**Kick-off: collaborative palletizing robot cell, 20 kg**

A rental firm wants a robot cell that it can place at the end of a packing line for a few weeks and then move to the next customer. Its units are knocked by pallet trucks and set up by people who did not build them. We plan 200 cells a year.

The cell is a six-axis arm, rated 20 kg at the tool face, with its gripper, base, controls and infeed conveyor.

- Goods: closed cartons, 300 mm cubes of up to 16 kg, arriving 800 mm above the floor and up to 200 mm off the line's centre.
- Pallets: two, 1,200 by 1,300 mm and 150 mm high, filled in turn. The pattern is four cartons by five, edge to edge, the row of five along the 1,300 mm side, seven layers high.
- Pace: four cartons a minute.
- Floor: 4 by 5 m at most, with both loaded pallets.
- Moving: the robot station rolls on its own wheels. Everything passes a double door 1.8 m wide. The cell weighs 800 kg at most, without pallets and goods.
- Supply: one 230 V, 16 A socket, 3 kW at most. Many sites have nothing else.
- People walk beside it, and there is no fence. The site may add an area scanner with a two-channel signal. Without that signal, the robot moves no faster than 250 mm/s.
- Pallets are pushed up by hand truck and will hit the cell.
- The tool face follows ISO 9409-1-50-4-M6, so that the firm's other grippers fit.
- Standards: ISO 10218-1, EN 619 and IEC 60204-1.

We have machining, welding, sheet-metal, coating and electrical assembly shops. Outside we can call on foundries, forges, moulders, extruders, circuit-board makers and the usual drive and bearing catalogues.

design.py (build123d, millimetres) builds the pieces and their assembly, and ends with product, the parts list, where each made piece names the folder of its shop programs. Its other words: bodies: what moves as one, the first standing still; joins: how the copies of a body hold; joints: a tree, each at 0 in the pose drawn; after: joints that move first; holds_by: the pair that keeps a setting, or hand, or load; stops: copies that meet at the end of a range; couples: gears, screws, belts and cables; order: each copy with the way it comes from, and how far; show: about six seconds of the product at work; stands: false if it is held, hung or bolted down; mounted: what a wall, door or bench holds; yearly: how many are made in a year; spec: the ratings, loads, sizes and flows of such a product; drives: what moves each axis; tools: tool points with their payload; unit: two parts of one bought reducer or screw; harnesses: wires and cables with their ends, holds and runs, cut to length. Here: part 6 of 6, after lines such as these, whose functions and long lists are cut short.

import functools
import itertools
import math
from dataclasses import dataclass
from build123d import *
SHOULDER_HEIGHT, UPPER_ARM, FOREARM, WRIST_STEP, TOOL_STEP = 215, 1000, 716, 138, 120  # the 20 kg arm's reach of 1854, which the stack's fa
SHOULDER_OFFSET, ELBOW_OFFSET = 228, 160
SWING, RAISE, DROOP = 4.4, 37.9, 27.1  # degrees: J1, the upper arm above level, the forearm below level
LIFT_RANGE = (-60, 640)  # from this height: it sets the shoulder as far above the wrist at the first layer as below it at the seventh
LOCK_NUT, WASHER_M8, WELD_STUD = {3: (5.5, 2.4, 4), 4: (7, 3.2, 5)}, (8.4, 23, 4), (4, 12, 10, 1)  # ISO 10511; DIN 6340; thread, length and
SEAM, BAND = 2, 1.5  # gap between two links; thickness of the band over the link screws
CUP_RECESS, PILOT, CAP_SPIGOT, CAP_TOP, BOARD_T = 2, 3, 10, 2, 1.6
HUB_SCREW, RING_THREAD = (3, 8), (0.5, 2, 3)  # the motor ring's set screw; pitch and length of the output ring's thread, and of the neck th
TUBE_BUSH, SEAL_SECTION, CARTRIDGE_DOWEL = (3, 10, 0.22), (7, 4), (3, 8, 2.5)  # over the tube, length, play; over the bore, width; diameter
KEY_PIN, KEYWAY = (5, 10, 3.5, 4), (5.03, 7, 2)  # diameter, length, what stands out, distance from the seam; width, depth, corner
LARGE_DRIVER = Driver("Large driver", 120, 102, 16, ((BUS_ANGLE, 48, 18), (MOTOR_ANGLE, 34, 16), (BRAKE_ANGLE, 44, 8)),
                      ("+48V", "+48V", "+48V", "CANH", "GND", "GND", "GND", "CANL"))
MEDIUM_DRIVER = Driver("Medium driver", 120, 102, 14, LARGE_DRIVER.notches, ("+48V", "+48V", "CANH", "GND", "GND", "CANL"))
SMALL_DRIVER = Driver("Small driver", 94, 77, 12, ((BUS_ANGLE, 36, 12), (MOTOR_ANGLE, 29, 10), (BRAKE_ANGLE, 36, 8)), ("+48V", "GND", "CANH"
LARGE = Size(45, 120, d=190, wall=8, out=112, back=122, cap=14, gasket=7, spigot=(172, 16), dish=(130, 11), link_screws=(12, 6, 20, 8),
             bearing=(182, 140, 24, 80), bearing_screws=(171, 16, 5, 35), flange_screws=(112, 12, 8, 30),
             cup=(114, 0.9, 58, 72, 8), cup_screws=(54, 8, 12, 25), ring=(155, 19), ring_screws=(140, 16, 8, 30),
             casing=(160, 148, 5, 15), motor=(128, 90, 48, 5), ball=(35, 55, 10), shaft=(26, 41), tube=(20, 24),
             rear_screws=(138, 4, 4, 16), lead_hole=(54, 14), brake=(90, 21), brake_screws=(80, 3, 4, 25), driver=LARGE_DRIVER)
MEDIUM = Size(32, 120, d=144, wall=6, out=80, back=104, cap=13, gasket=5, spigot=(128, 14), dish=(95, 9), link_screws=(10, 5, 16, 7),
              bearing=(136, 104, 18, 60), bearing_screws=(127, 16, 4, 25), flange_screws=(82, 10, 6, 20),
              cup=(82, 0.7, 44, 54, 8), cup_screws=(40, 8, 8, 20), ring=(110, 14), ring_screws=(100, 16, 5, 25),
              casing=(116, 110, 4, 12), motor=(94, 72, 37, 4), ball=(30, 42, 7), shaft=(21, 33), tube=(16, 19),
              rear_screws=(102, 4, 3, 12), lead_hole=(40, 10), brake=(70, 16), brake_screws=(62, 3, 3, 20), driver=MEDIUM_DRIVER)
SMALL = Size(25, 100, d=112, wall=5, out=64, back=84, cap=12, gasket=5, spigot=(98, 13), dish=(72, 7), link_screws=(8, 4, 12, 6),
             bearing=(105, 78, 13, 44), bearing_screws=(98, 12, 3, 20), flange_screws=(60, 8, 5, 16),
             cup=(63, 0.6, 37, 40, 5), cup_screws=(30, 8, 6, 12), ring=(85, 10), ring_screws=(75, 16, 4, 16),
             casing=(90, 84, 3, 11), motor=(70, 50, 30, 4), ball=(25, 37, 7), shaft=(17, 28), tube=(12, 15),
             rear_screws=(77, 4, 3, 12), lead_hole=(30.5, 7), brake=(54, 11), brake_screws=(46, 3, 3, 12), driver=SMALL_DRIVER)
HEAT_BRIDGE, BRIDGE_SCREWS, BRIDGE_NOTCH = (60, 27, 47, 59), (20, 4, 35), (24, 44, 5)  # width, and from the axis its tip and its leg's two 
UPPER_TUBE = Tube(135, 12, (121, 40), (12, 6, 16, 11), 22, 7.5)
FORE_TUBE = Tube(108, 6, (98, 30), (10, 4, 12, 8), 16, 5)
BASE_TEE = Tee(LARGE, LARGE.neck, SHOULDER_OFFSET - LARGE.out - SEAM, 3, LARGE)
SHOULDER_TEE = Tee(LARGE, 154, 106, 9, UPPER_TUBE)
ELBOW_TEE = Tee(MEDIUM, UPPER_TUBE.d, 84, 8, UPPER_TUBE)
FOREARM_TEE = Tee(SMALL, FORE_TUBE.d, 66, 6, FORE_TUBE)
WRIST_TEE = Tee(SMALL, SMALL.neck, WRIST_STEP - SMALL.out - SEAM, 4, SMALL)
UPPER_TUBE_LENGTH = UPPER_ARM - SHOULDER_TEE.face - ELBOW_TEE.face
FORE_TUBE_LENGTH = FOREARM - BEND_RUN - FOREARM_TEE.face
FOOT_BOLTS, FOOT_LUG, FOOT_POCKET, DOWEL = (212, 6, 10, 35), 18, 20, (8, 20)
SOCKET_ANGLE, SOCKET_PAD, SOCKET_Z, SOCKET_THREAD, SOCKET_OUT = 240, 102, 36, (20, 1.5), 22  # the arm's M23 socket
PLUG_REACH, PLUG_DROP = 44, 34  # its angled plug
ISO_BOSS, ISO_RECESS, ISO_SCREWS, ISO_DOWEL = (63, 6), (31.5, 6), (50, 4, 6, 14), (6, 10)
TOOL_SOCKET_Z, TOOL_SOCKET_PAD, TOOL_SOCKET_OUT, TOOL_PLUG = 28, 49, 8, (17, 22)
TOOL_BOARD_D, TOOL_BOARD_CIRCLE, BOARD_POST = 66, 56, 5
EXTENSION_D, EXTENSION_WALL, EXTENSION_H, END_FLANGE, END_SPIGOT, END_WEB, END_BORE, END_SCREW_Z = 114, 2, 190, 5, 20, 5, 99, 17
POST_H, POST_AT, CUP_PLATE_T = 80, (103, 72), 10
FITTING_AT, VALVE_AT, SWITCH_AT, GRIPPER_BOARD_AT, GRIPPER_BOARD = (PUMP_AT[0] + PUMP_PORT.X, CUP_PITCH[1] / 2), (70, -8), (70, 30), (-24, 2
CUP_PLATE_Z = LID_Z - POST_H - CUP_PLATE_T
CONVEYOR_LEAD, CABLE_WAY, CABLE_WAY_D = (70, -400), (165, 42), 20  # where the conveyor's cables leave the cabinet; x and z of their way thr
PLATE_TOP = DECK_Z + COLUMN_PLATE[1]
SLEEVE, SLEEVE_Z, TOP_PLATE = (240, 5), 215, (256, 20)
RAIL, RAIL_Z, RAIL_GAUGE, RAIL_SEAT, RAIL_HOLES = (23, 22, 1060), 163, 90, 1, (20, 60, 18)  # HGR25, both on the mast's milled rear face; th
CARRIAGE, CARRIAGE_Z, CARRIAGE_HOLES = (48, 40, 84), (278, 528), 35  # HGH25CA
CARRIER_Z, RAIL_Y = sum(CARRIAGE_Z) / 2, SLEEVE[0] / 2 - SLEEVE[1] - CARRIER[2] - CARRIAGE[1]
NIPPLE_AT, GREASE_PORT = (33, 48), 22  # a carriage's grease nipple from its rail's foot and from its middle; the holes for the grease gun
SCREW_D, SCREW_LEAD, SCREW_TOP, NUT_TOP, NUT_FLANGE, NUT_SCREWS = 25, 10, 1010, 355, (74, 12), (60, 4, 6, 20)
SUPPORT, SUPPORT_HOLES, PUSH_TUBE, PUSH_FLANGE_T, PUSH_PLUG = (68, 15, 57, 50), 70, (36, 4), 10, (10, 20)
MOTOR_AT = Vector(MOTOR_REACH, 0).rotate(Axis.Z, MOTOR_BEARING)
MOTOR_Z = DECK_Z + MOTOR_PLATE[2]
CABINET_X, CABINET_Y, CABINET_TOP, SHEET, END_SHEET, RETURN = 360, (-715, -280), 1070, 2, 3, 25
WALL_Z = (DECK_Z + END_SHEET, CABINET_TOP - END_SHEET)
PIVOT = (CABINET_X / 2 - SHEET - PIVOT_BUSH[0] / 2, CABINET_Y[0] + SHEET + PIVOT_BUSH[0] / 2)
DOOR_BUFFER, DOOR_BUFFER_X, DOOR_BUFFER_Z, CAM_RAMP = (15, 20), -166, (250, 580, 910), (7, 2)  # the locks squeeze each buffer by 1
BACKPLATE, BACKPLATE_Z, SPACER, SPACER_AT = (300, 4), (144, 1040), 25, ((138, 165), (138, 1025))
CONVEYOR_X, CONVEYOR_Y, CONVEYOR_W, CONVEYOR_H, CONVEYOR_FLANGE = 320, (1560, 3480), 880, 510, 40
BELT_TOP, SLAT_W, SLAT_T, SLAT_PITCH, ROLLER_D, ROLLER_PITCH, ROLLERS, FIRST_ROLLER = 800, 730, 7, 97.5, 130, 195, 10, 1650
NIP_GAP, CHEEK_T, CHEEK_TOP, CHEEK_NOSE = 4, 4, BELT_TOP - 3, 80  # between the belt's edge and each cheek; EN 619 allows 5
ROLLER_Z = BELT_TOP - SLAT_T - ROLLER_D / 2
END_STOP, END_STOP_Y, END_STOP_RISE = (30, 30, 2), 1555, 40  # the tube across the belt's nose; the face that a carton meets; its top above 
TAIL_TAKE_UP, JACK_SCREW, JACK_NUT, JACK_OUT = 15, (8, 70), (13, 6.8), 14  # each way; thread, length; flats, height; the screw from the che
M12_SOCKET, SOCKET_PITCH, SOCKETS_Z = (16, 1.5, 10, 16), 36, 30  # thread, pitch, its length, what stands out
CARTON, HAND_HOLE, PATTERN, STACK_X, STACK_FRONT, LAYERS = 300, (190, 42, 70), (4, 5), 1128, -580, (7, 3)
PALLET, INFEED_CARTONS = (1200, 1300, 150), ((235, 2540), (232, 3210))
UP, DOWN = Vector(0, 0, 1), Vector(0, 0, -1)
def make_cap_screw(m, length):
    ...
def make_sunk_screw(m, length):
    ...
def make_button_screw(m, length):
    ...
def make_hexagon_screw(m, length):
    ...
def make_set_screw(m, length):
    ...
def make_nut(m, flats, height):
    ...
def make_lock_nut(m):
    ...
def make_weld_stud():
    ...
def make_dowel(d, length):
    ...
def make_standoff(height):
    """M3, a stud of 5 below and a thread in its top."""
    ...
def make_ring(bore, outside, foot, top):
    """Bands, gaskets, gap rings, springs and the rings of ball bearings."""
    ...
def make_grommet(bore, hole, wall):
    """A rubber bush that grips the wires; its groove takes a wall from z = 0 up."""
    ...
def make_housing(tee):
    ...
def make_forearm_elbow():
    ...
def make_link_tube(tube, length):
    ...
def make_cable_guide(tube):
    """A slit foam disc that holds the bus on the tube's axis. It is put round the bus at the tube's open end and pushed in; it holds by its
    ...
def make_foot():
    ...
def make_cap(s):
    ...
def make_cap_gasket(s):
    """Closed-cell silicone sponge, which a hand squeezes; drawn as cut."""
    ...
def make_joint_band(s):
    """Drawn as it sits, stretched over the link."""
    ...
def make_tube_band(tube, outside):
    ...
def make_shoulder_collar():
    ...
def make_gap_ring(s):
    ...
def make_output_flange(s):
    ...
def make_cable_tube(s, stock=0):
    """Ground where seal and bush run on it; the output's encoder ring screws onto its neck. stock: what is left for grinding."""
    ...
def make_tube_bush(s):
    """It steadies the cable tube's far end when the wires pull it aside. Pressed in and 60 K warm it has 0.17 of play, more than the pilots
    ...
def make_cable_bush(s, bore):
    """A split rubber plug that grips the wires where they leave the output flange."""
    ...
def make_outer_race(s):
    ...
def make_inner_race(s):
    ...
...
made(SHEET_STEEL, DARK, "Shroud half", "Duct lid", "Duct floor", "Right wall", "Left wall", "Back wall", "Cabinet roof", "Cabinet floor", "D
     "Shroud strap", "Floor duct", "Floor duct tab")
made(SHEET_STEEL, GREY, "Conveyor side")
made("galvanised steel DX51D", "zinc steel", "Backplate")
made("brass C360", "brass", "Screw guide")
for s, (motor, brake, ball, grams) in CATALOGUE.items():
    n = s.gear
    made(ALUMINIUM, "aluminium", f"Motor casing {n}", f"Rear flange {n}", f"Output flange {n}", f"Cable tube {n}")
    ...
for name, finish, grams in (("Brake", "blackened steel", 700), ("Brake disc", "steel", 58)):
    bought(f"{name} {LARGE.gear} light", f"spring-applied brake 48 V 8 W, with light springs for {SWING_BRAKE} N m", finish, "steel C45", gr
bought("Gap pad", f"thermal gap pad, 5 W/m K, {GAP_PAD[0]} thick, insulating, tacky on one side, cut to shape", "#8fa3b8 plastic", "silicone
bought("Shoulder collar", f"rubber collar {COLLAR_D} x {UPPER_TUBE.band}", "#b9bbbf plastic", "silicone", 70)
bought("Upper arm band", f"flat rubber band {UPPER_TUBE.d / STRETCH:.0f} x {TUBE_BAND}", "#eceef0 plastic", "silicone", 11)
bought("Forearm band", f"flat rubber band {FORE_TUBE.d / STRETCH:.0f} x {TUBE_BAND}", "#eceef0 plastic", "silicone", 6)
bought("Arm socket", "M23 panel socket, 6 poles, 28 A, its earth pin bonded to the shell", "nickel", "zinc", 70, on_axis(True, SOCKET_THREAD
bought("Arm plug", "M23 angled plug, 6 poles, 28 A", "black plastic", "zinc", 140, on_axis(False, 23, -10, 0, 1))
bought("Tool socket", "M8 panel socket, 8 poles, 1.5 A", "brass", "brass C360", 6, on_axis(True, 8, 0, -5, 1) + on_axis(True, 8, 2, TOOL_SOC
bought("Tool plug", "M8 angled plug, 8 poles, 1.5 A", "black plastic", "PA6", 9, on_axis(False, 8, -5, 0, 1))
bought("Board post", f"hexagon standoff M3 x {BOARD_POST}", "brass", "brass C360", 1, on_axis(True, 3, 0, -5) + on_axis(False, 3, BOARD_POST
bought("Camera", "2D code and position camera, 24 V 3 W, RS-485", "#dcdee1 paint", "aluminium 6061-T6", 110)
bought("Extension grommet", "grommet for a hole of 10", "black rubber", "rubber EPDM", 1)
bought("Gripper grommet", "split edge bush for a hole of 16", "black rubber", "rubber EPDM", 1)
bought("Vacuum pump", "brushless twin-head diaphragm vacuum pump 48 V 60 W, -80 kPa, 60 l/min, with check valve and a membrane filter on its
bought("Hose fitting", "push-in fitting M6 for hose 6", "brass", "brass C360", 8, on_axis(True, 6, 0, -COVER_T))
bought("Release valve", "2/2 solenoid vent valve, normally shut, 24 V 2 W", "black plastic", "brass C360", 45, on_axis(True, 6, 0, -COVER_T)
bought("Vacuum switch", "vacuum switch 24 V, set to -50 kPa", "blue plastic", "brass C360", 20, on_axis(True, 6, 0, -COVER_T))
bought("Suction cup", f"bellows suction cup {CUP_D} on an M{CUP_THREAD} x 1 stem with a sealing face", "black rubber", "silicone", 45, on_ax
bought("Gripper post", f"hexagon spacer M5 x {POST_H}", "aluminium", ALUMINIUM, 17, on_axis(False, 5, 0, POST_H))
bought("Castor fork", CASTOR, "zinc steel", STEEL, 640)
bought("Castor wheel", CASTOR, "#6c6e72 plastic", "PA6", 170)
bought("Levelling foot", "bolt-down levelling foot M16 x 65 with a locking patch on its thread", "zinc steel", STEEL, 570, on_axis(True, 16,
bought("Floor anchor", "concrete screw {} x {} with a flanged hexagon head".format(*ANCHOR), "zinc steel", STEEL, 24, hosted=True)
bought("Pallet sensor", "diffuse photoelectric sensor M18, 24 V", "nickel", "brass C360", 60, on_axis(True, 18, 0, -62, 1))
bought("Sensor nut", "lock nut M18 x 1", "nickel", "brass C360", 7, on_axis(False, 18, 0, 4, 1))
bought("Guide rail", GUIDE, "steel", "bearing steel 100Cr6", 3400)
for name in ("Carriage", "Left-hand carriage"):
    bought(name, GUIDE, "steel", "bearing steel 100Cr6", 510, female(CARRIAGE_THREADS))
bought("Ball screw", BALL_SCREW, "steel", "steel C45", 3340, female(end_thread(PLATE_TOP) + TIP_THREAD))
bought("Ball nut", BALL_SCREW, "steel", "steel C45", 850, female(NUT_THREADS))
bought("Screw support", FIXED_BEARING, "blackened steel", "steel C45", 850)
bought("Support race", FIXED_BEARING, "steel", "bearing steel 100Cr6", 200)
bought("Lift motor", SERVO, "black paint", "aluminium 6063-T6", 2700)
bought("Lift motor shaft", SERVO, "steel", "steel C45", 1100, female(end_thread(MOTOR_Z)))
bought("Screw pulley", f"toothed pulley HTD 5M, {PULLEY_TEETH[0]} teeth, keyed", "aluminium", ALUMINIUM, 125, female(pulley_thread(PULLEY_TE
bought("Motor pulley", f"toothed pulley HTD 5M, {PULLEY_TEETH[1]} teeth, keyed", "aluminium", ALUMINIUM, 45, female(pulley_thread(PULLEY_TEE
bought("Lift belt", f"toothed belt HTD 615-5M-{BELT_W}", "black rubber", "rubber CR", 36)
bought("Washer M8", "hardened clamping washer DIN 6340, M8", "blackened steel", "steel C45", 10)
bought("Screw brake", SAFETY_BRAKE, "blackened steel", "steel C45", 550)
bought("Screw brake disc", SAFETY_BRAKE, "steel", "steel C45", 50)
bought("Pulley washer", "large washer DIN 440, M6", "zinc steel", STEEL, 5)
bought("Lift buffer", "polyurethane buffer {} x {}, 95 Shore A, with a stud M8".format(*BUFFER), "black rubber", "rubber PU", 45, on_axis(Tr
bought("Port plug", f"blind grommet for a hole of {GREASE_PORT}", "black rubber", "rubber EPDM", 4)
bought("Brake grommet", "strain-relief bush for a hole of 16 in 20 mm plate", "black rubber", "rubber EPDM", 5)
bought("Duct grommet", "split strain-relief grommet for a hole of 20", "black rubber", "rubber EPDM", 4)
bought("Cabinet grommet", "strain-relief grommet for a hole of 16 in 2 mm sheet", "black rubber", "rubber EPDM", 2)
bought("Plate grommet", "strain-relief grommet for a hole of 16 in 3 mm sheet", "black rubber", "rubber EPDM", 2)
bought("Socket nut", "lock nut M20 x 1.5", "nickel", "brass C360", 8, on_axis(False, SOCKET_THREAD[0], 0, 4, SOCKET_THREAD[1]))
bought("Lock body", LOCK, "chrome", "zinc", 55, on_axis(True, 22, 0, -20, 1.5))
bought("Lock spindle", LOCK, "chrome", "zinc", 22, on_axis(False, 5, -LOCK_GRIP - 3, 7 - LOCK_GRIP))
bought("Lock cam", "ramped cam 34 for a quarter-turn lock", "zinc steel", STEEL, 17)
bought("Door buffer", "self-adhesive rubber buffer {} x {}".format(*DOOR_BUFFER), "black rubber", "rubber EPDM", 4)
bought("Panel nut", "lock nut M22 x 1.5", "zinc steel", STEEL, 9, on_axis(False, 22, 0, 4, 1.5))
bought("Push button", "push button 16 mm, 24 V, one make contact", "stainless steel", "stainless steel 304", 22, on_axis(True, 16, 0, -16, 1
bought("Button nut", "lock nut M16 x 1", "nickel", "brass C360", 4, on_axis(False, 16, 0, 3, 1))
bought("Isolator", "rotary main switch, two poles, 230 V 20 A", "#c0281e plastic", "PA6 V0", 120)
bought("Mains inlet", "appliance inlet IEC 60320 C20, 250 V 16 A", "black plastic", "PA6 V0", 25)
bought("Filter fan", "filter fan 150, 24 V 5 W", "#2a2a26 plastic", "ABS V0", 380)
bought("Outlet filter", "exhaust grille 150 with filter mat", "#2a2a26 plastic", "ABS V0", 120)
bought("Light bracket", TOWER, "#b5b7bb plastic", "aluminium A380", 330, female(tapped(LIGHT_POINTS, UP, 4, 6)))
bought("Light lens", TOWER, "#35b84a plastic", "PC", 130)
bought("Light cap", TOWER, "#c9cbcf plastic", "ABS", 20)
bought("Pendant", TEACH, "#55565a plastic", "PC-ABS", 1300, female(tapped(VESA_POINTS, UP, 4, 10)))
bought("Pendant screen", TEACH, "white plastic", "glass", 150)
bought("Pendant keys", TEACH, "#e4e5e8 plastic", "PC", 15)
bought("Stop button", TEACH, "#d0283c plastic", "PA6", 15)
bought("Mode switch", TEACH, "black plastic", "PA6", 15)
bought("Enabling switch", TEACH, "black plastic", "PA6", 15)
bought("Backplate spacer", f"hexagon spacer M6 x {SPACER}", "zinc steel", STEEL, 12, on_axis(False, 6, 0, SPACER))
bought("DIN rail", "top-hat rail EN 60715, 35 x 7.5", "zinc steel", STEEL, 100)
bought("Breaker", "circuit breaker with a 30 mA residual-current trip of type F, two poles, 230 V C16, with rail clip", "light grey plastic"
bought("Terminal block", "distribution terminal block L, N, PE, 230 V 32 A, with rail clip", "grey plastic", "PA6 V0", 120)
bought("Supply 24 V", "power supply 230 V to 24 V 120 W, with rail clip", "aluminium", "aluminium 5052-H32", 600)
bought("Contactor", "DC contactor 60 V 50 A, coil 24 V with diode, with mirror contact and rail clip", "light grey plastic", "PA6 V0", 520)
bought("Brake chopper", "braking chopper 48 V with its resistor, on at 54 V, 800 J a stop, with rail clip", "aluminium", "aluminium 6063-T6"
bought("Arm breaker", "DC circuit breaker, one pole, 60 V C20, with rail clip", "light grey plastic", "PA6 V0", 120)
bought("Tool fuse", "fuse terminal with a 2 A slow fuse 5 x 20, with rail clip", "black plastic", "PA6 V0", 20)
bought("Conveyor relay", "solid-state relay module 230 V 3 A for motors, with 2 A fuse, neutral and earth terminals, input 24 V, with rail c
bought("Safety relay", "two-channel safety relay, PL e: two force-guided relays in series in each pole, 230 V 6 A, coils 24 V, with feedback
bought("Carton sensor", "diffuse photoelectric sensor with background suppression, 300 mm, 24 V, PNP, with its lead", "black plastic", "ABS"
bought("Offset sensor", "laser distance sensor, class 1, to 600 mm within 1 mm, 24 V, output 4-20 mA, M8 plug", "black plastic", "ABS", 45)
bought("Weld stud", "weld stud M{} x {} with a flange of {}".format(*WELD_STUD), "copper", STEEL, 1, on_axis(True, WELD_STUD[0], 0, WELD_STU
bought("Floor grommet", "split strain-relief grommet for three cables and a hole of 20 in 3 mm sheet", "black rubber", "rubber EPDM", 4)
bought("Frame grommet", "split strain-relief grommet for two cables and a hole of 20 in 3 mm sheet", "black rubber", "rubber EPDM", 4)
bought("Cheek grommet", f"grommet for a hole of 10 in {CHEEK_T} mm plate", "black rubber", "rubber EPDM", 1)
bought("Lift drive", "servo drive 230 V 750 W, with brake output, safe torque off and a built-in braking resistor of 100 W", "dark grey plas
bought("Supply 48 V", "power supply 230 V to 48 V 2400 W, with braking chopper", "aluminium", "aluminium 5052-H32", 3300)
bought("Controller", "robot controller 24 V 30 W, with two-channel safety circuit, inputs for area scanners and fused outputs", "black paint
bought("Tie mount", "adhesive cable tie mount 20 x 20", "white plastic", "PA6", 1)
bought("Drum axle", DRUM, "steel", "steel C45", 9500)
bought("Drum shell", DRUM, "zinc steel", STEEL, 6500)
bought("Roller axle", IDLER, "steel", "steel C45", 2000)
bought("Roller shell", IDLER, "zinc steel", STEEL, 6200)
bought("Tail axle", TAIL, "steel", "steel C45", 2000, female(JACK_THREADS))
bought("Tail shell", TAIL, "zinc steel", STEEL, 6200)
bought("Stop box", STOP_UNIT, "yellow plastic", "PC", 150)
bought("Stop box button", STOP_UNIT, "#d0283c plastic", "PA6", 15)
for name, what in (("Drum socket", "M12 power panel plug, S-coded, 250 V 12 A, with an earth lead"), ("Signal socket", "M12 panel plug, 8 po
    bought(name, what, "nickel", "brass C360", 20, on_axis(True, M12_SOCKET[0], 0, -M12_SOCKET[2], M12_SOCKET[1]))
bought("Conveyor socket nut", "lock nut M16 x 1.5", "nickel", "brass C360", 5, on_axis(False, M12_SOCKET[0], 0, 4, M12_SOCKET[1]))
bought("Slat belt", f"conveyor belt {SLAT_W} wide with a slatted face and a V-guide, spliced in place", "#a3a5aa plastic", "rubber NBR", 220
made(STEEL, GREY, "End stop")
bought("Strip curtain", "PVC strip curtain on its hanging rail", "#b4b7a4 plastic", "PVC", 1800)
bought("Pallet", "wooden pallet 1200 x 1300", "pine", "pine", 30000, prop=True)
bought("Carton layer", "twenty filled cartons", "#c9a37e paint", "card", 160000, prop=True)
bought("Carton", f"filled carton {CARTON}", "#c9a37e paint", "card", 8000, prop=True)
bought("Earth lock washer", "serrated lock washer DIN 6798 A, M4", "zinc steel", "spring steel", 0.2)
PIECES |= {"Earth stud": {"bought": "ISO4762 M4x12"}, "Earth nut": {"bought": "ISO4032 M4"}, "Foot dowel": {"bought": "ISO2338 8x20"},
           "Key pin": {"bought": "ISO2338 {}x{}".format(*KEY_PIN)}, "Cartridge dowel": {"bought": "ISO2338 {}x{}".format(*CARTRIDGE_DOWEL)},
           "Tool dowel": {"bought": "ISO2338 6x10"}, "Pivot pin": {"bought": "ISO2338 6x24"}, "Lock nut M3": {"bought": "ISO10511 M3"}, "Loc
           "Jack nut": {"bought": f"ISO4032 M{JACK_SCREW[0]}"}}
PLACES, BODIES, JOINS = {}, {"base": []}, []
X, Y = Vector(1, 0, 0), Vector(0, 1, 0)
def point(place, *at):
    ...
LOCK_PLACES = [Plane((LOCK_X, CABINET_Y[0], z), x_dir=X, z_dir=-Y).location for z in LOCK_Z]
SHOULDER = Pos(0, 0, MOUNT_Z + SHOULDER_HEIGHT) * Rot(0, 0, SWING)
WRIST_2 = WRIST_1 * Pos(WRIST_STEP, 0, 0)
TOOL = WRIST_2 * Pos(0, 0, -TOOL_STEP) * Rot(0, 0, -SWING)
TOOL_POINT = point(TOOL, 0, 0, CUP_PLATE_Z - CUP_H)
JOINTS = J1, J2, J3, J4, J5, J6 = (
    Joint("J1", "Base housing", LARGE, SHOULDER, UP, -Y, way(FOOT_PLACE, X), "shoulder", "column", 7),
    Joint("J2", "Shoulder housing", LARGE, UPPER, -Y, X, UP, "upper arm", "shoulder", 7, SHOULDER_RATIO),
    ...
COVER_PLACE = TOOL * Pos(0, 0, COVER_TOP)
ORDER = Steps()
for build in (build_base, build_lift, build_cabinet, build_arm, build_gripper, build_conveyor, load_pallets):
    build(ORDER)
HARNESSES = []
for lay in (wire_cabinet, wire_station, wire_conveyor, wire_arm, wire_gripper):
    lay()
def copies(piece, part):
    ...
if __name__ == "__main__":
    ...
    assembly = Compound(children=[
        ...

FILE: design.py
        *copies("Cap screw M10x30", make_cap_screw(10, 30)),  # Cap screw M10x30
        *copies("Lift belt", make_lift_belt()),  # Lift belt
        *copies("Washer M8", make_ring(*WASHER_M8[:2], 0, WASHER_M8[2])),  # Washer M8
        *copies("Cap screw M8x30", make_cap_screw(8, 30)),  # Cap screw M8x30
        *copies("Mast", make_mast()),  # Mast
        *copies("Mast flange", make_mast_flange()),  # Mast flange
        *copies("Carriage", make_carriage(1)),  # Carriage
        *copies("Left-hand carriage", make_carriage(-1)),  # Left-hand carriage
        *copies("Carrier", make_carrier()),  # Carrier
        *copies("Lift buffer", make_lift_buffer()),  # Lift buffer
        *copies("Shroud half", make_shroud_half()),  # Shroud half
        *copies("Shroud strap", make_shroud_strap()),  # Shroud strap
        *copies("Guide rail", make_guide_rail()),  # Guide rail
        *copies("Lift stop", make_lift_stop()),  # Lift stop
        *copies("Sunk screw M8x50", make_sunk_screw(8, 50)),  # Sunk screw M8x50
        *copies("Sleeve", make_sleeve()),  # Sleeve
        *copies("Duct spacer", make_duct_spacer()),  # Duct spacer
        *copies("Port plug", make_grommet(0, GREASE_PORT, SLEEVE[1])),  # Port plug
        *copies("Duct", make_duct()),  # Duct
        *copies("Duct lid", make_duct_lid()),  # Duct lid
        *copies("Duct floor", make_duct_floor()),  # Duct floor
        *copies("Top plate", make_top_plate()),  # Top plate
        *copies("Duct grommet", make_grommet(11, 20, END_SHEET)),  # Duct grommet
        *copies("Button screw M6x12", make_button_screw(6, 12)),  # Button screw M6x12
        *copies("Back wall", make_back_wall()),  # Back wall
        *copies("Right wall", make_right_wall()),  # Right wall
        *copies("Left wall", make_left_wall()),  # Left wall
        *copies("Cabinet floor", make_cabinet_floor()),  # Cabinet floor
        *copies("Cabinet roof", make_cabinet_roof()),  # Cabinet roof
        *copies("Light doubler", make_light_doubler()),  # Light doubler
        *copies("Weld stud", make_weld_stud()),  # Weld stud
        *copies("Floor grommet", make_grommet(12.5, CABLE_WAY_D, END_SHEET)),  # Floor grommet
        *copies("Cabinet grommet", make_grommet(7, 16, SHEET)),  # Cabinet grommet
        *copies("Plate grommet", make_grommet(7, 16, END_SHEET)),  # Plate grommet
        *copies("Arm socket", make_round_socket(SOCKET_THREAD[0], 14, 27, 23, SOCKET_OUT)),  # Arm socket
        *copies("Socket nut", make_nut(SOCKET_THREAD[0], 26, 4)),  # Socket nut
        *copies("Backplate", make_backplate()),  # Backplate
        *copies("Backplate spacer", make_nut(6, 10, SPACER)),  # Backplate spacer
        *copies("DIN rail", make_din_rail()),  # DIN rail
        *copies("Button screw M4x6", make_button_screw(4, 6)),  # Button screw M4x6
        *copies("Safety relay", make_rail_gear("Safety relay")),  # Safety relay
        *copies("Breaker", make_rail_gear("Breaker")),  # Breaker
        *copies("Conveyor relay", make_rail_gear("Conveyor relay")),  # Conveyor relay
        *copies("Terminal block", make_rail_gear("Terminal block")),  # Terminal block
        *copies("Tool fuse", make_rail_gear("Tool fuse")),  # Tool fuse
        *copies("Supply 24 V", make_rail_gear("Supply 24 V")),  # Supply 24 V
        *copies("Arm breaker", make_rail_gear("Arm breaker")),  # Arm breaker
        *copies("Contactor", make_rail_gear("Contactor")),  # Contactor
        *copies("Brake chopper", make_rail_gear("Brake chopper")),  # Brake chopper
        *copies("Lift drive", make_plate_gear("Lift drive")),  # Lift drive
        *copies("Supply 48 V", make_plate_gear("Supply 48 V")),  # Supply 48 V
        *copies("Controller", make_plate_gear("Controller")),  # Controller
        *copies("Tie mount", make_tie_mount()),  # Tie mount
        *copies("Earth stud", make_cap_screw(4, 12)),  # Earth stud
        *copies("Earth lock washer", make_ring(4.3, 8, 0, EARTH_WASHER_T)),  # Earth lock washer
        *copies("Earth nut", make_nut(4, 7, 3.2)),  # Earth nut
        *copies("Filter fan", make_filter_fan()),  # Filter fan
        *copies("Button screw M4x12", make_button_screw(4, 12)),  # Button screw M4x12
        *copies("Lock nut M4", make_lock_nut(4)),  # Lock nut M4
        *copies("Outlet filter", make_outlet_filter()),  # Outlet filter
        *copies("Mains inlet", make_mains_inlet()),  # Mains inlet
        *copies("Button screw M3x10", make_button_screw(3, 10)),  # Button screw M3x10
        *copies("Lock nut M3", make_lock_nut(3)),  # Lock nut M3
        *copies("Isolator", make_isolator()),  # Isolator
        *copies("Light bracket", make_light_bracket()),  # Light bracket
        *copies("Light lens", make_light_lens()),  # Light lens
        *copies("Light cap", make_light_cap()),  # Light cap
        *copies("Push button", make_panel_button()),  # Push button
        *copies("Button nut", make_nut(16, 20, 3)),  # Button nut
        *copies("Pendant", make_pendant()),  # Pendant
        *copies("Pendant screen", make_pendant_screen()),  # Pendant screen
        *copies("Pendant keys", make_pendant_keys()),  # Pendant keys
        *copies("Stop button", make_stop_button()),  # Stop button
        *copies("Mode switch", make_mode_switch()),  # Mode switch
        *copies("Enabling switch", make_enabling_switch()),  # Enabling switch
        *copies("Pendant stand", make_pendant_stand()),  # Pendant stand
        *copies("Button screw M5x8", make_button_screw(5, 8)),  # Button screw M5x8
        *copies("Cap screw M8x12", make_cap_screw(8, 12)),  # Cap screw M8x12
        *copies("Door", make_door()),  # Door
        *copies("Pivot bush", make_pivot_bush()),  # Pivot bush
        *copies("Lock body", make_lock_body()),  # Lock body
        *copies("Lock spindle", make_lock_spindle()),  # Lock spindle
        *copies("Panel nut", make_nut(22, 27, 4)),  # Panel nut
        *copies("Lock cam", make_lock_cam()),  # Lock cam
        *copies("Door buffer", make_ring(0, DOOR_BUFFER[0], 0, DOOR_BUFFER[1])),  # Door buffer
        *copies("Pivot pin", make_dowel(6, 24)),  # Pivot pin
        *copies("Foot dowel", make_dowel(*DOWEL)),  # Foot dowel
        *copies("Foot", make_foot()),  # Foot
        *copies("Cap screw M10x35", make_cap_screw(10, 35)),  # Cap screw M10x35
        *copies("Cap screw M12x45", make_cap_screw(12, 45)),  # Cap screw M12x45
        *copies("Motor casing 45", make_motor_casing(LARGE)),  # Motor casing 45
        *copies("Bearing inner ring 45", make_ball_ring(LARGE, outer=False)),  # Bearing inner ring 45
        *copies("Bearing outer ring 45", make_ball_ring(LARGE, outer=True)),  # Bearing outer ring 45
        *copies("Stator 45", make_stator(LARGE)),  # Stator 45
        *copies("Rotor shaft 45", make_rotor_shaft(LARGE)),  # Rotor shaft 45
        *copies("Rotor 45", make_rotor(LARGE)),  # Rotor 45
        *copies("Shaft seal 45", make_lip_seal(LARGE.ball[0])),  # Shaft seal 45
        *copies("Tube seal 45", make_lip_seal(LARGE.tube[1])),  # Tube seal 45
        *copies("Tube bush 45", make_tube_bush(LARGE)),  # Tube bush 45
        *copies("Wave spring 45", make_wave_spring(LARGE)),  # Wave spring 45
        *copies("Rear flange 45", make_rear_flange(LARGE)),  # Rear flange 45
        *copies("Cap screw M4x16", make_cap_screw(4, 16)),  # Cap screw M4x16
        *copies("Brake 45", make_brake(LARGE.holding_brake)),  # Brake 45
        *copies("Brake disc 45", make_brake_disc(LARGE.holding_brake)),  # Brake disc 45
        *copies("Brake 45 light", make_brake(LARGE.holding_brake)),  # Brake 45 light
        *copies("Brake disc 45 light", make_brake_disc(LARGE.holding_brake)),  # Brake disc 45 light
        *copies("Heat bridge", make_heat_bridge()),  # Heat bridge
        *copies("Cap screw M4x35", make_cap_screw(*BRIDGE_SCREWS[1:])),  # Cap screw M4x35
        *copies("Gap pad", make_gap_pad()),  # Gap pad
        *copies("Cap screw M4x25", make_cap_screw(4, 25)),  # Cap screw M4x25
        *copies("Motor encoder 45", make_motor_encoder(LARGE)),  # Motor encoder 45
        *copies("Set screw M3x8", make_set_screw(*HUB_SCREW)),  # Set screw M3x8
        *copies("Standoff 45", make_standoff(LARGE.board_foot - LARGE.rear_top)),  # Standoff 45
        *copies("Circular spline 45", make_circular_spline(LARGE)),  # Circular spline 45
        *copies("Wave generator 45", make_wave_generator(LARGE)),  # Wave generator 45
        *copies("Outer race 45", make_outer_race(LARGE)),  # Outer race 45
        *copies("Inner race 45", make_inner_race(LARGE)),  # Inner race 45
        *copies("Flexspline 45", make_flexspline(LARGE)),  # Flexspline 45
        *copies("Cap screw M12x25", make_cap_screw(12, 25)),  # Cap screw M12x25
        *copies("Output flange 45", make_output_flange(LARGE)),  # Output flange 45
        *copies("Cable tube 45", make_cable_tube(LARGE)),  # Cable tube 45
        *copies("Cable bush 45", make_cable_bush(LARGE, J1.bundle)),  # Cable bush 45
        *copies("Large driver", make_driver(LARGE_DRIVER)),  # Large driver
        *copies("Driver grommet 45", make_grommet(J1.bundle, LARGE.driver.bore, BOARD_T)),  # Driver grommet 45
        *copies("Base housing", make_housing(BASE_TEE)),  # Base housing
        *copies("Cartridge dowel", make_dowel(*CARTRIDGE_DOWEL[:2])),  # Cartridge dowel
        *copies("Key pin", make_dowel(*KEY_PIN[:2])),  # Key pin
        *copies("Cap screw M5x35", make_cap_screw(5, 35)),  # Cap screw M5x35
        *copies("Output encoder 45", make_output_encoder(LARGE)),  # Output encoder 45
        *copies("Cap screw M3x5", make_cap_screw(3, 5)),  # Cap screw M3x5
        *copies("Gap ring 45", make_gap_ring(LARGE)),  # Gap ring 45
        *copies("Sunk screw M6x20", make_sunk_screw(6, 20)),  # Sunk screw M6x20
        *copies("Joint band 45", make_joint_band(LARGE)),  # Joint band 45
        *copies("Shoulder housing", make_housing(SHOULDER_TEE)),  # Shoulder housing
        *copies("Circular spline 45 R160", make_circular_spline(LARGE)),  # Circular spline 45 R160
        *copies("Wave generator 45 R160", make_wave_generator(LARGE)),  # Wave generator 45 R160
        *copies("Flexspline 45 R160", make_flexspline(LARGE)),  # Flexspline 45 R160
        *copies("Upper arm tube", make_link_tube(UPPER_TUBE, UPPER_TUBE_LENGTH)),  # Upper arm tube
        *copies("Upper arm cable guide", make_cable_guide(UPPER_TUBE)),  # Upper arm cable guide
        *copies("Sunk screw M6x16", make_sunk_screw(6, 16)),  # Sunk screw M6x16
        *copies("Shoulder collar", make_shoulder_collar()),  # Shoulder collar
        *copies("Motor casing 32", make_motor_casing(MEDIUM)),  # Motor casing 32
        *copies("Bearing inner ring 32", make_ball_ring(MEDIUM, outer=False)),  # Bearing inner ring 32
        *copies("Bearing outer ring 32", make_ball_ring(MEDIUM, outer=True)),  # Bearing outer ring 32
        *copies("Stator 32", make_stator(MEDIUM)),  # Stator 32
        *copies("Rotor shaft 32", make_rotor_shaft(MEDIUM)),  # Rotor shaft 32
        *copies("Rotor 32", make_rotor(MEDIUM)),  # Rotor 32
        *copies("Shaft seal 32", make_lip_seal(MEDIUM.ball[0])),  # Shaft seal 32
        *copies("Tube seal 32", make_lip_seal(MEDIUM.tube[1])),  # Tube seal 32
        *copies("Tube bush 32", make_tube_bush(MEDIUM)),  # Tube bush 32
        *copies("Wave spring 32", make_wave_spring(MEDIUM)),  # Wave spring 32
        *copies("Rear flange 32", make_rear_flange(MEDIUM)),  # Rear flange 32
        *copies("Cap screw M3x12", make_cap_screw(3, 12)),  # Cap screw M3x12
        *copies("Brake 32", make_brake(MEDIUM.holding_brake)),  # Brake 32
        *copies("Brake disc 32", make_brake_disc(MEDIUM.holding_brake)),  # Brake disc 32
        *copies("Cap screw M3x20", make_cap_screw(3, 20)),  # Cap screw M3x20
        *copies("Motor encoder 32", make_motor_encoder(MEDIUM)),  # Motor encoder 32
        *copies("Standoff 32", make_standoff(MEDIUM.board_foot - MEDIUM.rear_top)),  # Standoff 32
        *copies("Circular spline 32", make_circular_spline(MEDIUM)),  # Circular spline 32
        *copies("Cap screw M5x25", make_cap_screw(5, 25)),  # Cap screw M5x25
        *copies("Wave generator 32", make_wave_generator(MEDIUM)),  # Wave generator 32
        *copies("Outer race 32", make_outer_race(MEDIUM)),  # Outer race 32
        *copies("Inner race 32", make_inner_race(MEDIUM)),  # Inner race 32
        *copies("Flexspline 32", make_flexspline(MEDIUM)),  # Flexspline 32
        *copies("Cap screw M8x20", make_cap_screw(8, 20)),  # Cap screw M8x20
        *copies("Output flange 32", make_output_flange(MEDIUM)),  # Output flange 32
        *copies("Cable tube 32", make_cable_tube(MEDIUM)),  # Cable tube 32
        *copies("Cable bush 32", make_cable_bush(MEDIUM, J3.bundle)),  # Cable bush 32
        *copies("Medium driver", make_driver(MEDIUM_DRIVER)),  # Medium driver
        *copies("Driver grommet 32", make_grommet(J3.bundle, MEDIUM.driver.bore, BOARD_T)),  # Driver grommet 32
        *copies("Elbow housing", make_housing(ELBOW_TEE)),  # Elbow housing
        *copies("Output encoder 32", make_output_encoder(MEDIUM)),  # Output encoder 32
        *copies("Gap ring 32", make_gap_ring(MEDIUM)),  # Gap ring 32
        *copies("Upper arm band", make_tube_band(UPPER_TUBE, UPPER_TUBE.d)),  # Upper arm band
        *copies("Forearm elbow", make_forearm_elbow()),  # Forearm elbow
        *copies("Sunk screw M5x16", make_sunk_screw(5, 16)),  # Sunk screw M5x16
        *copies("Joint band 32", make_joint_band(MEDIUM)),  # Joint band 32
        *copies("Forearm tube", make_link_tube(FORE_TUBE, FORE_TUBE_LENGTH)),  # Forearm tube
        *copies("Forearm cable guide", make_cable_guide(FORE_TUBE)),  # Forearm cable guide
        *copies("Sunk screw M4x12", make_sunk_screw(4, 12)),  # Sunk screw M4x12
        *copies("Forearm band", make_tube_band(FORE_TUBE, FORE_TUBE.d)),  # Forearm band
        *copies("Motor casing 25", make_motor_casing(SMALL)),  # Motor casing 25
        *copies("Bearing inner ring 25", make_ball_ring(SMALL, outer=False)),  # Bearing inner ring 25
        *copies("Bearing outer ring 25", make_ball_ring(SMALL, outer=True)),  # Bearing outer ring 25
        *copies("Stator 25", make_stator(SMALL)),  # Stator 25
        *copies("Rotor shaft 25", make_rotor_shaft(SMALL)),  # Rotor shaft 25
        *copies("Rotor 25", make_rotor(SMALL)),  # Rotor 25
        *copies("Shaft seal 25", make_lip_seal(SMALL.ball[0])),  # Shaft seal 25
        *copies("Tube seal 25", make_lip_seal(SMALL.tube[1])),  # Tube seal 25
        *copies("Tube bush 25", make_tube_bush(SMALL)),  # Tube bush 25
        *copies("Wave spring 25", make_wave_spring(SMALL)),  # Wave spring 25
        *copies("Rear flange 25", make_rear_flange(SMALL)),  # Rear flange 25
        *copies("Brake 25", make_brake(SMALL.holding_brake)),  # Brake 25
        *copies("Brake disc 25", make_brake_disc(SMALL.holding_brake)),  # Brake disc 25
        *copies("Motor encoder 25", make_motor_encoder(SMALL)),  # Motor encoder 25
        *copies("Standoff 25", make_standoff(SMALL.board_foot - SMALL.rear_top)),  # Standoff 25
        *copies("Circular spline 25", make_circular_spline(SMALL)),  # Circular spline 25
        *copies("Wave generator 25", make_wave_generator(SMALL)),  # Wave generator 25
        *copies("Outer race 25", make_outer_race(SMALL)),  # Outer race 25
        *copies("Inner race 25", make_inner_race(SMALL)),  # Inner race 25
        *copies("Flexspline 25", make_flexspline(SMALL)),  # Flexspline 25
        *copies("Cap screw M6x12", make_cap_screw(6, 12)),  # Cap screw M6x12
        *copies("Output flange 25", make_output_flange(SMALL)),  # Output flange 25
        *copies("Cable tube 25", make_cable_tube(SMALL)),  # Cable tube 25
        *copies("Cable bush 25", make_cable_bush(SMALL, J4.bundle)),  # Cable bush 25
        *copies("Small driver", make_driver(SMALL_DRIVER)),  # Small driver
        *copies("Driver grommet 25", make_grommet(J4.bundle, SMALL.driver.bore, BOARD_T)),  # Driver grommet 25
        *copies("Forearm housing", make_housing(FOREARM_TEE)),  # Forearm housing
        *copies("Cap screw M5x16", make_cap_screw(5, 16)),  # Cap screw M5x16
        *copies("Output encoder 25", make_output_encoder(SMALL)),  # Output encoder 25
        *copies("Gap ring 25", make_gap_ring(SMALL)),  # Gap ring 25
        *copies("Wrist housing", make_housing(WRIST_TEE)),  # Wrist housing
        *copies("Joint band 25", make_joint_band(SMALL)),  # Joint band 25
        *copies("Tool flange", make_tool_flange()),  # Tool flange
        *copies("Tool socket", make_round_socket(8, 5, 10, 8, TOOL_SOCKET_OUT)),  # Tool socket
        *copies("Board post", make_standoff(BOARD_POST)),  # Board post
        *copies("Tool board", make_tool_board()),  # Tool board
        *copies("Cap 45", make_cap(LARGE)),  # Cap 45
        *copies("Cap gasket 45", make_cap_gasket(LARGE)),  # Cap gasket 45
        *copies("Sunk screw M3x10", make_sunk_screw(3, 10)),  # Sunk screw M3x10
        *copies("Cap 32", make_cap(MEDIUM)),  # Cap 32
        *copies("Cap gasket 32", make_cap_gasket(MEDIUM)),  # Cap gasket 32
        *copies("Sunk screw M3x8", make_sunk_screw(3, 8)),  # Sunk screw M3x8
        *copies("Cap 25", make_cap(SMALL)),  # Cap 25
        *copies("Cap gasket 25", make_cap_gasket(SMALL)),  # Cap gasket 25
        *copies("Cup plate", make_cup_plate()),  # Cup plate
        *copies("Plenum gasket", make_plenum_gasket()),  # Plenum gasket
        *copies("Plenum cover", make_plenum_cover()),  # Plenum cover
        *copies("Cap screw M4x12", make_cap_screw(4, 12)),  # Cap screw M4x12
        *copies("Hose fitting", make_port_unit(12, 16)),  # Hose fitting
        *copies("Release valve", make_port_unit(20, 38)),  # Release valve
        *copies("Vacuum switch", make_port_unit(16, 30)),  # Vacuum switch
        *copies("Vacuum pump", make_vacuum_pump()),  # Vacuum pump
        *copies("Gripper board", make_gripper_board()),  # Gripper board
        *copies("Gripper post", make_nut(5, 10, POST_H)),  # Gripper post
        *copies("Sunk screw M5x20", make_sunk_screw(5, 20)),  # Sunk screw M5x20
        *copies("Suction cup", make_suction_cup()),  # Suction cup
        *copies("Extension end", make_extension_end()),  # Extension end
        *copies("Tool dowel", make_dowel(*ISO_DOWEL)),  # Tool dowel
        *copies("Gripper lid", make_gripper_lid()),  # Gripper lid
        *copies("Cap screw M6x14", make_cap_screw(6, 14)),  # Cap screw M6x14
        *copies("Gripper grommet", make_grommet(13, 16, PILOT + END_WEB)),  # Gripper grommet
        *copies("Extension tube", make_extension_tube()),  # Extension tube
        *copies("Button screw M5x10", make_button_screw(5, 10)),  # Button screw M5x10
        *copies("Extension grommet", make_grommet(5, 10, EXTENSION_WALL + 0.3)),  # Extension grommet
        *copies("Camera", make_camera()),  # Camera
        *copies("Cap screw M3x16", make_cap_screw(3, 16)),  # Cap screw M3x16
        *copies("Tool plug", make_angled_plug(8, 11, 5, *TOOL_PLUG)),  # Tool plug
        *copies("Gripper skirt", make_gripper_skirt()),  # Gripper skirt
        *copies("Button screw M3x8", make_button_screw(3, 8)),  # Button screw M3x8
        *copies("Arm plug", make_angled_plug(23, 28, 10, PLUG_REACH, PLUG_DROP)),  # Arm plug
        *copies("Conveyor rail", make_conveyor_rail()),  # Conveyor rail
        *copies("Conveyor cross rail", make_conveyor_cross_rail()),  # Conveyor cross rail
        *copies("Conveyor side", make_conveyor_side()),  # Conveyor side
        *copies("Conveyor end", make_conveyor_end()),  # Conveyor end
        *copies("Conveyor front", make_conveyor_front()),  # Conveyor front
        *copies("Rubbing rail", make_rubbing_rail()),  # Rubbing rail
        *copies("Front rubbing rail", make_front_rubbing_rail()),  # Front rubbing rail
        *copies("Roller cheek", make_roller_cheek()),  # Roller cheek
        *copies("Left roller cheek", make_left_cheek()),  # Left roller cheek
        *copies("End stop", make_end_stop()),  # End stop
        *copies("Portal", make_portal()),  # Portal
        *copies("Portal post", make_portal_post()),  # Portal post
        *copies("Portal beam", make_portal_beam()),  # Portal beam
        *copies("Carton sensor", make_carton_sensor()),  # Carton sensor
        *copies("Cheek grommet", make_grommet(5, 10, CHEEK_T)),  # Cheek grommet
        *copies("Offset sensor", make_offset_sensor()),  # Offset sensor
        *copies("Stop box", make_stop_box()),  # Stop box
        *copies("Stop box button", make_stop_button()),  # Stop box button
        *copies("Drum socket", make_round_socket(M12_SOCKET[0], M12_SOCKET[2], 19, 12, M12_SOCKET[3])),  # Drum socket
        *copies("Signal socket", make_round_socket(M12_SOCKET[0], M12_SOCKET[2], 19, 12, M12_SOCKET[3])),  # Signal socket
        *copies("Scanner socket", make_round_socket(M12_SOCKET[0], M12_SOCKET[2], 19, 12, M12_SOCKET[3])),  # Scanner socket
        *copies("Conveyor socket nut", make_nut(M12_SOCKET[0], 20, 4)),  # Conveyor socket nut
        *copies("Drum axle", make_drum_axle()),  # Drum axle
        *copies("Drum shell", make_roller_shell()),  # Drum shell
        *copies("Roller axle", make_roller_axle(22)),  # Roller axle
        *copies("Roller shell", make_roller_shell()),  # Roller shell
        *copies("Tail axle", make_tail_axle()),  # Tail axle
        *copies("Tail shell", make_roller_shell()),  # Tail shell
        *copies("Take-up block", make_take_up_block()),  # Take-up block
        *copies("Hexagon screw M8x70", make_hexagon_screw(*JACK_SCREW)),  # Hexagon screw M8x70
        *copies("Jack nut", make_nut(JACK_SCREW[0], *JACK_NUT)),  # Jack nut
        *copies("Slat belt", make_slat_belt()),  # Slat belt
        *copies("Strip curtain", make_strip_curtain()),  # Strip curtain
        *copies("Floor duct", make_floor_duct()),  # Floor duct
        *copies("Floor duct tab", make_floor_duct_tab()),  # Floor duct tab
        *copies("Carton", make_cartons(1, 1)),  # Carton
        *copies("Pallet", make_pallet()),  # Pallet
        *copies("Carton layer", make_cartons(*PATTERN)),  # Carton layer
    ])


# ================================================================ the product
def reach(cups, lift):
    aside = SHOULDER_OFFSET + ELBOW_OFFSET - WRIST_STEP
    out = math.sqrt(cups.X**2 + cups.Y**2 - aside**2)
    swing = math.degrees(math.atan2(cups.Y, cups.X) + math.atan2(aside, out)) - SWING
    radius, height = out - WRIST_STEP, cups.Z + (WRIST_2.position - TOOL_POINT).Z - SHOULDER.position.Z - lift
    span = math.hypot(radius, height)
    upper = math.atan2(height, radius) + math.acos((UPPER_ARM**2 + span**2 - FOREARM**2) / (2 * UPPER_ARM * span))
    fore = math.atan2(height - UPPER_ARM * math.sin(upper), radius - UPPER_ARM * math.cos(upper))
    upper, fore = math.degrees(upper) - RAISE, math.degrees(fore) + DROOP
    return {"lift": lift, "J1": round(swing, 1), "J2": round(upper, 1), "J3": round(fore - upper, 1), "J4": round(-fore, 1), "J5": 0, "J6": round(-swing, 1)}


LINKS = ("column", "shoulder", "upper arm", "forearm", "wrist 1", "wrist 2", "tool")
# For each joint: its axis, its range from the controller's zero, where it stands, rated and peak N m, degrees a second.
# Rated is the motor's torque x the ratio x 0.8, and at J2 and J3 what the gear bears; peak is the gear's. Above 100 degrees a second J2's 1800 W give less.
# These are the arm's own ranges: in the cell the controller's zones keep it off column, cabinet and stacks
# J1's zero points to the conveyor, so that its dead sector lies over the cabinet
AXES = ((UP, (-175, 175), SWING - 90, 690, 1070, 120), (J2.axis, (-85, 265), RAISE, 810, 1147, 120), (J2.axis, (-160, 160), -RAISE - DROOP, 280, 459, 120),
        (J2.axis, (-85, 265), 90 + DROOP, 100, 204, 180), (-J5.axis, (-175, 175), 90, 100, 204, 180), (UP, (-175, 175), -SWING, 100, 204, 180))
AT_REST = {name: 0 for name in ("lift", "J1", "J2", "J3", "J4", "J5", "J6")}

# The end stop fixes the pick place along the belt, and the offset sensor finds it across. The lift alone takes the carton straight past the stop
PICK_GAP, PICK_LIFT = 3, 2 * END_STOP_RISE
PICK, CLEAR = Vector(INFEED_CARTONS[0][0], END_STOP_Y + CARTON / 2 + PICK_GAP, BELT_TOP + CARTON + PICK_GAP), UP * (CARTON + 80)

product = {
    "name": "Collaborative palletizing robot cell, 20 kg",
    "yearly": 200,
    "pieces": PIECES,
    "bodies": BODIES,
    "joins": JOINS,
    "joints": [
        {"name": "lift", "type": "slide", "on": "base", "moves": "column", "at": (RAIL_GAUGE / 2, RAIL_Y + RAIL[1] / 2, CARRIAGE_Z[0]), "axis": UP, "range": LIFT_RANGE},
        {"name": "lift screw", "type": "hinge", "on": "base", "moves": "lift screw", "at": (0, 0, PLATE_TOP + SUPPORT[3] / 2), "axis": UP},
        {"name": "lift rotor", "type": "hinge", "on": "base", "moves": "lift rotor", "at": MOTOR_AT + UP * MOTOR_Z, "axis": UP},
        *[{"name": j.name, "type": "hinge", "on": LINKS[k], "moves": LINKS[k + 1], "at": point(j.frame, 0, 0, SEAM + j.size.bearing[2] / 2), "axis": axis,
           "range": [round(end - angle, 1) for end in limits]} for k, (j, (axis, limits, angle, *_)) in enumerate(zip(JOINTS, AXES))],
        *[{"name": j.rotor, "type": "hinge", "on": j.body, "moves": j.rotor, "at": point(j.frame, 0, 0, j.size.bulkhead_top - j.size.ball[2] / 2), "axis": axis[0]} for j, axis in zip(JOINTS, AXES)],
        {"name": "door", "type": "hinge", "on": "base", "moves": "door", "at": (*PIVOT, WALL_Z[0] + 10), "axis": UP, "range": (0, 190), "after": {"lock 1": 90, "lock 2": 90}},
        *[{"name": f"lock {k}", "type": "hinge", "on": "door", "moves": f"lock {k}", "at": at.position, "axis": Y, "range": (0, 90), "holds_by": [f"Lock spindle-{k}", f"Lock body-{k}"]}
          for k, at in enumerate(LOCK_PLACES, 1)],
        {"name": "conveyor", "type": "hinge", "on": "base", "moves": "drum", "at": (CONVEYOR_X, FIRST_ROLLER, ROLLER_Z), "axis": X},
        {"name": "tail roller", "type": "hinge", "on": "base", "moves": "tail roller", "at": (CONVEYOR_X, ROLLER_YS[-1], ROLLER_Z), "axis": X},
    ],
    "stops": [{"joint": "lift", "at": LIFT_RANGE[0], "between": ["Carrier-1", "Lift buffer-1"]}, {"joint": "lift", "at": LIFT_RANGE[1], "between": ["Lift stop-2", "Lift buffer-3"]}],
    "couples": [
        {"follows": "lift screw", "drive": "lift", "ratio": -360 / SCREW_LEAD, "between": ["Ball screw-1", "Ball nut-1"], "unit": True},
        {"follows": "lift rotor", "drive": "lift screw", "between": ["Motor pulley-1", "Screw pulley-1"], "belt": "Lift belt-1"},
        {"follows": "tail roller", "drive": "conveyor", "between": ["Tail shell-1", "Drum shell-1"], "belt": "Slat belt-1"},
        # The cup turns against the cam; in J1 and J2 the cup stands still and the housing turns
        *[{"follows": j.rotor, "drive": j.name, "ratio": j.ratio * (1 if j in (J1, J2) else -1), "between": j.copy["Wave generator"] + j.copy["Flexspline"], "unit": True} for j in JOINTS],
    ],
    "drives": [
        {"joint": "lift", "by": ["Lift motor-1", "Lift motor shaft-1"], "rated": 1900, "peak": 5700, "speed": 250, "brake": True},
        *[{"joint": j.name, "by": j.copy["Stator"] + j.copy["Rotor"], "rated": rated, "peak": peak, "speed": speed, "brake": True} for j, (*_, rated, peak, speed) in zip(JOINTS, AXES)],
        {"joint": "conveyor", "by": ["Drum axle-1", "Drum shell-1"], "rated": 24, "peak": 40, "speed": 260, "brake": True},
    ],
    # At the switch's -50 kPa the cups hold 1.5 times what the controller asks of them, also in a stop: 7 m/s2 sideways with 8 kg, 2 m/s2 with 16
    # The pump still draws 22 l/min there. J1's brake alone stops 16 kg at 3.6 m/s2, and the carton peels at 4.9
    "tools": [{"on": "Cup plate-1", "at": TOOL_POINT, "payload_kg": 16}],  # 20 kg with the gripper's 4
    "stands": False,
    "mounted": [f"{piece}-{k}" for piece in ("Levelling foot", "Floor anchor") for k in range(1, len(PLACES[piece]) + 1)],
    "order": ORDER,
    "harnesses": HARNESSES,
    "show": [
        {"move": reach(TOOL_POINT + CLEAR, 380), "seconds": 1.6},
        {"move": {**reach(PICK + CLEAR - Y * CARTON, 200), "J5": -15, "conveyor": 220}, "seconds": 1.3},
        {"move": {**reach(PICK + UP * PICK_LIFT, PICK_LIFT), "conveyor": 440}, "seconds": 0.9},
        {"move": {"lift": 0}, "seconds": 0.4},
        {"move": {"lift": PICK_LIFT}, "seconds": 0.4},
        {"move": reach(PICK + CLEAR, 200), "seconds": 0.6},
        {"move": reach(TOOL_POINT + CLEAR, 200), "seconds": 1.3},
        {"move": AT_REST, "seconds": 0.9},
    ],
    # The mass is an estimate from the pieces as sized: arm 80 kg, gripper 4, station with its lift 385, conveyor and portal 250; pallets and cartons are not counted
    "spec": {"grams": 720000, "volts": 230, "watts": 3000, "mates": [["Tool flange-1", f"PCD {ISO_SCREWS[0]}"]],
             "loads": [{"on": "End stop-1", "newtons": 560, "way": -Y}],  # the drum's peak pull, through a queue of cartons
             "flows": [{"of": "air", "bar": 0.7, "in": point(TOOL, CUP_POINTS[0] + UP * (CUP_PLATE_Z - 10)), "out": point(COVER_PLACE, *FITTING_AT, 8), "bore": 2.5}]},  # 0.7 bar below the air's pressure
}
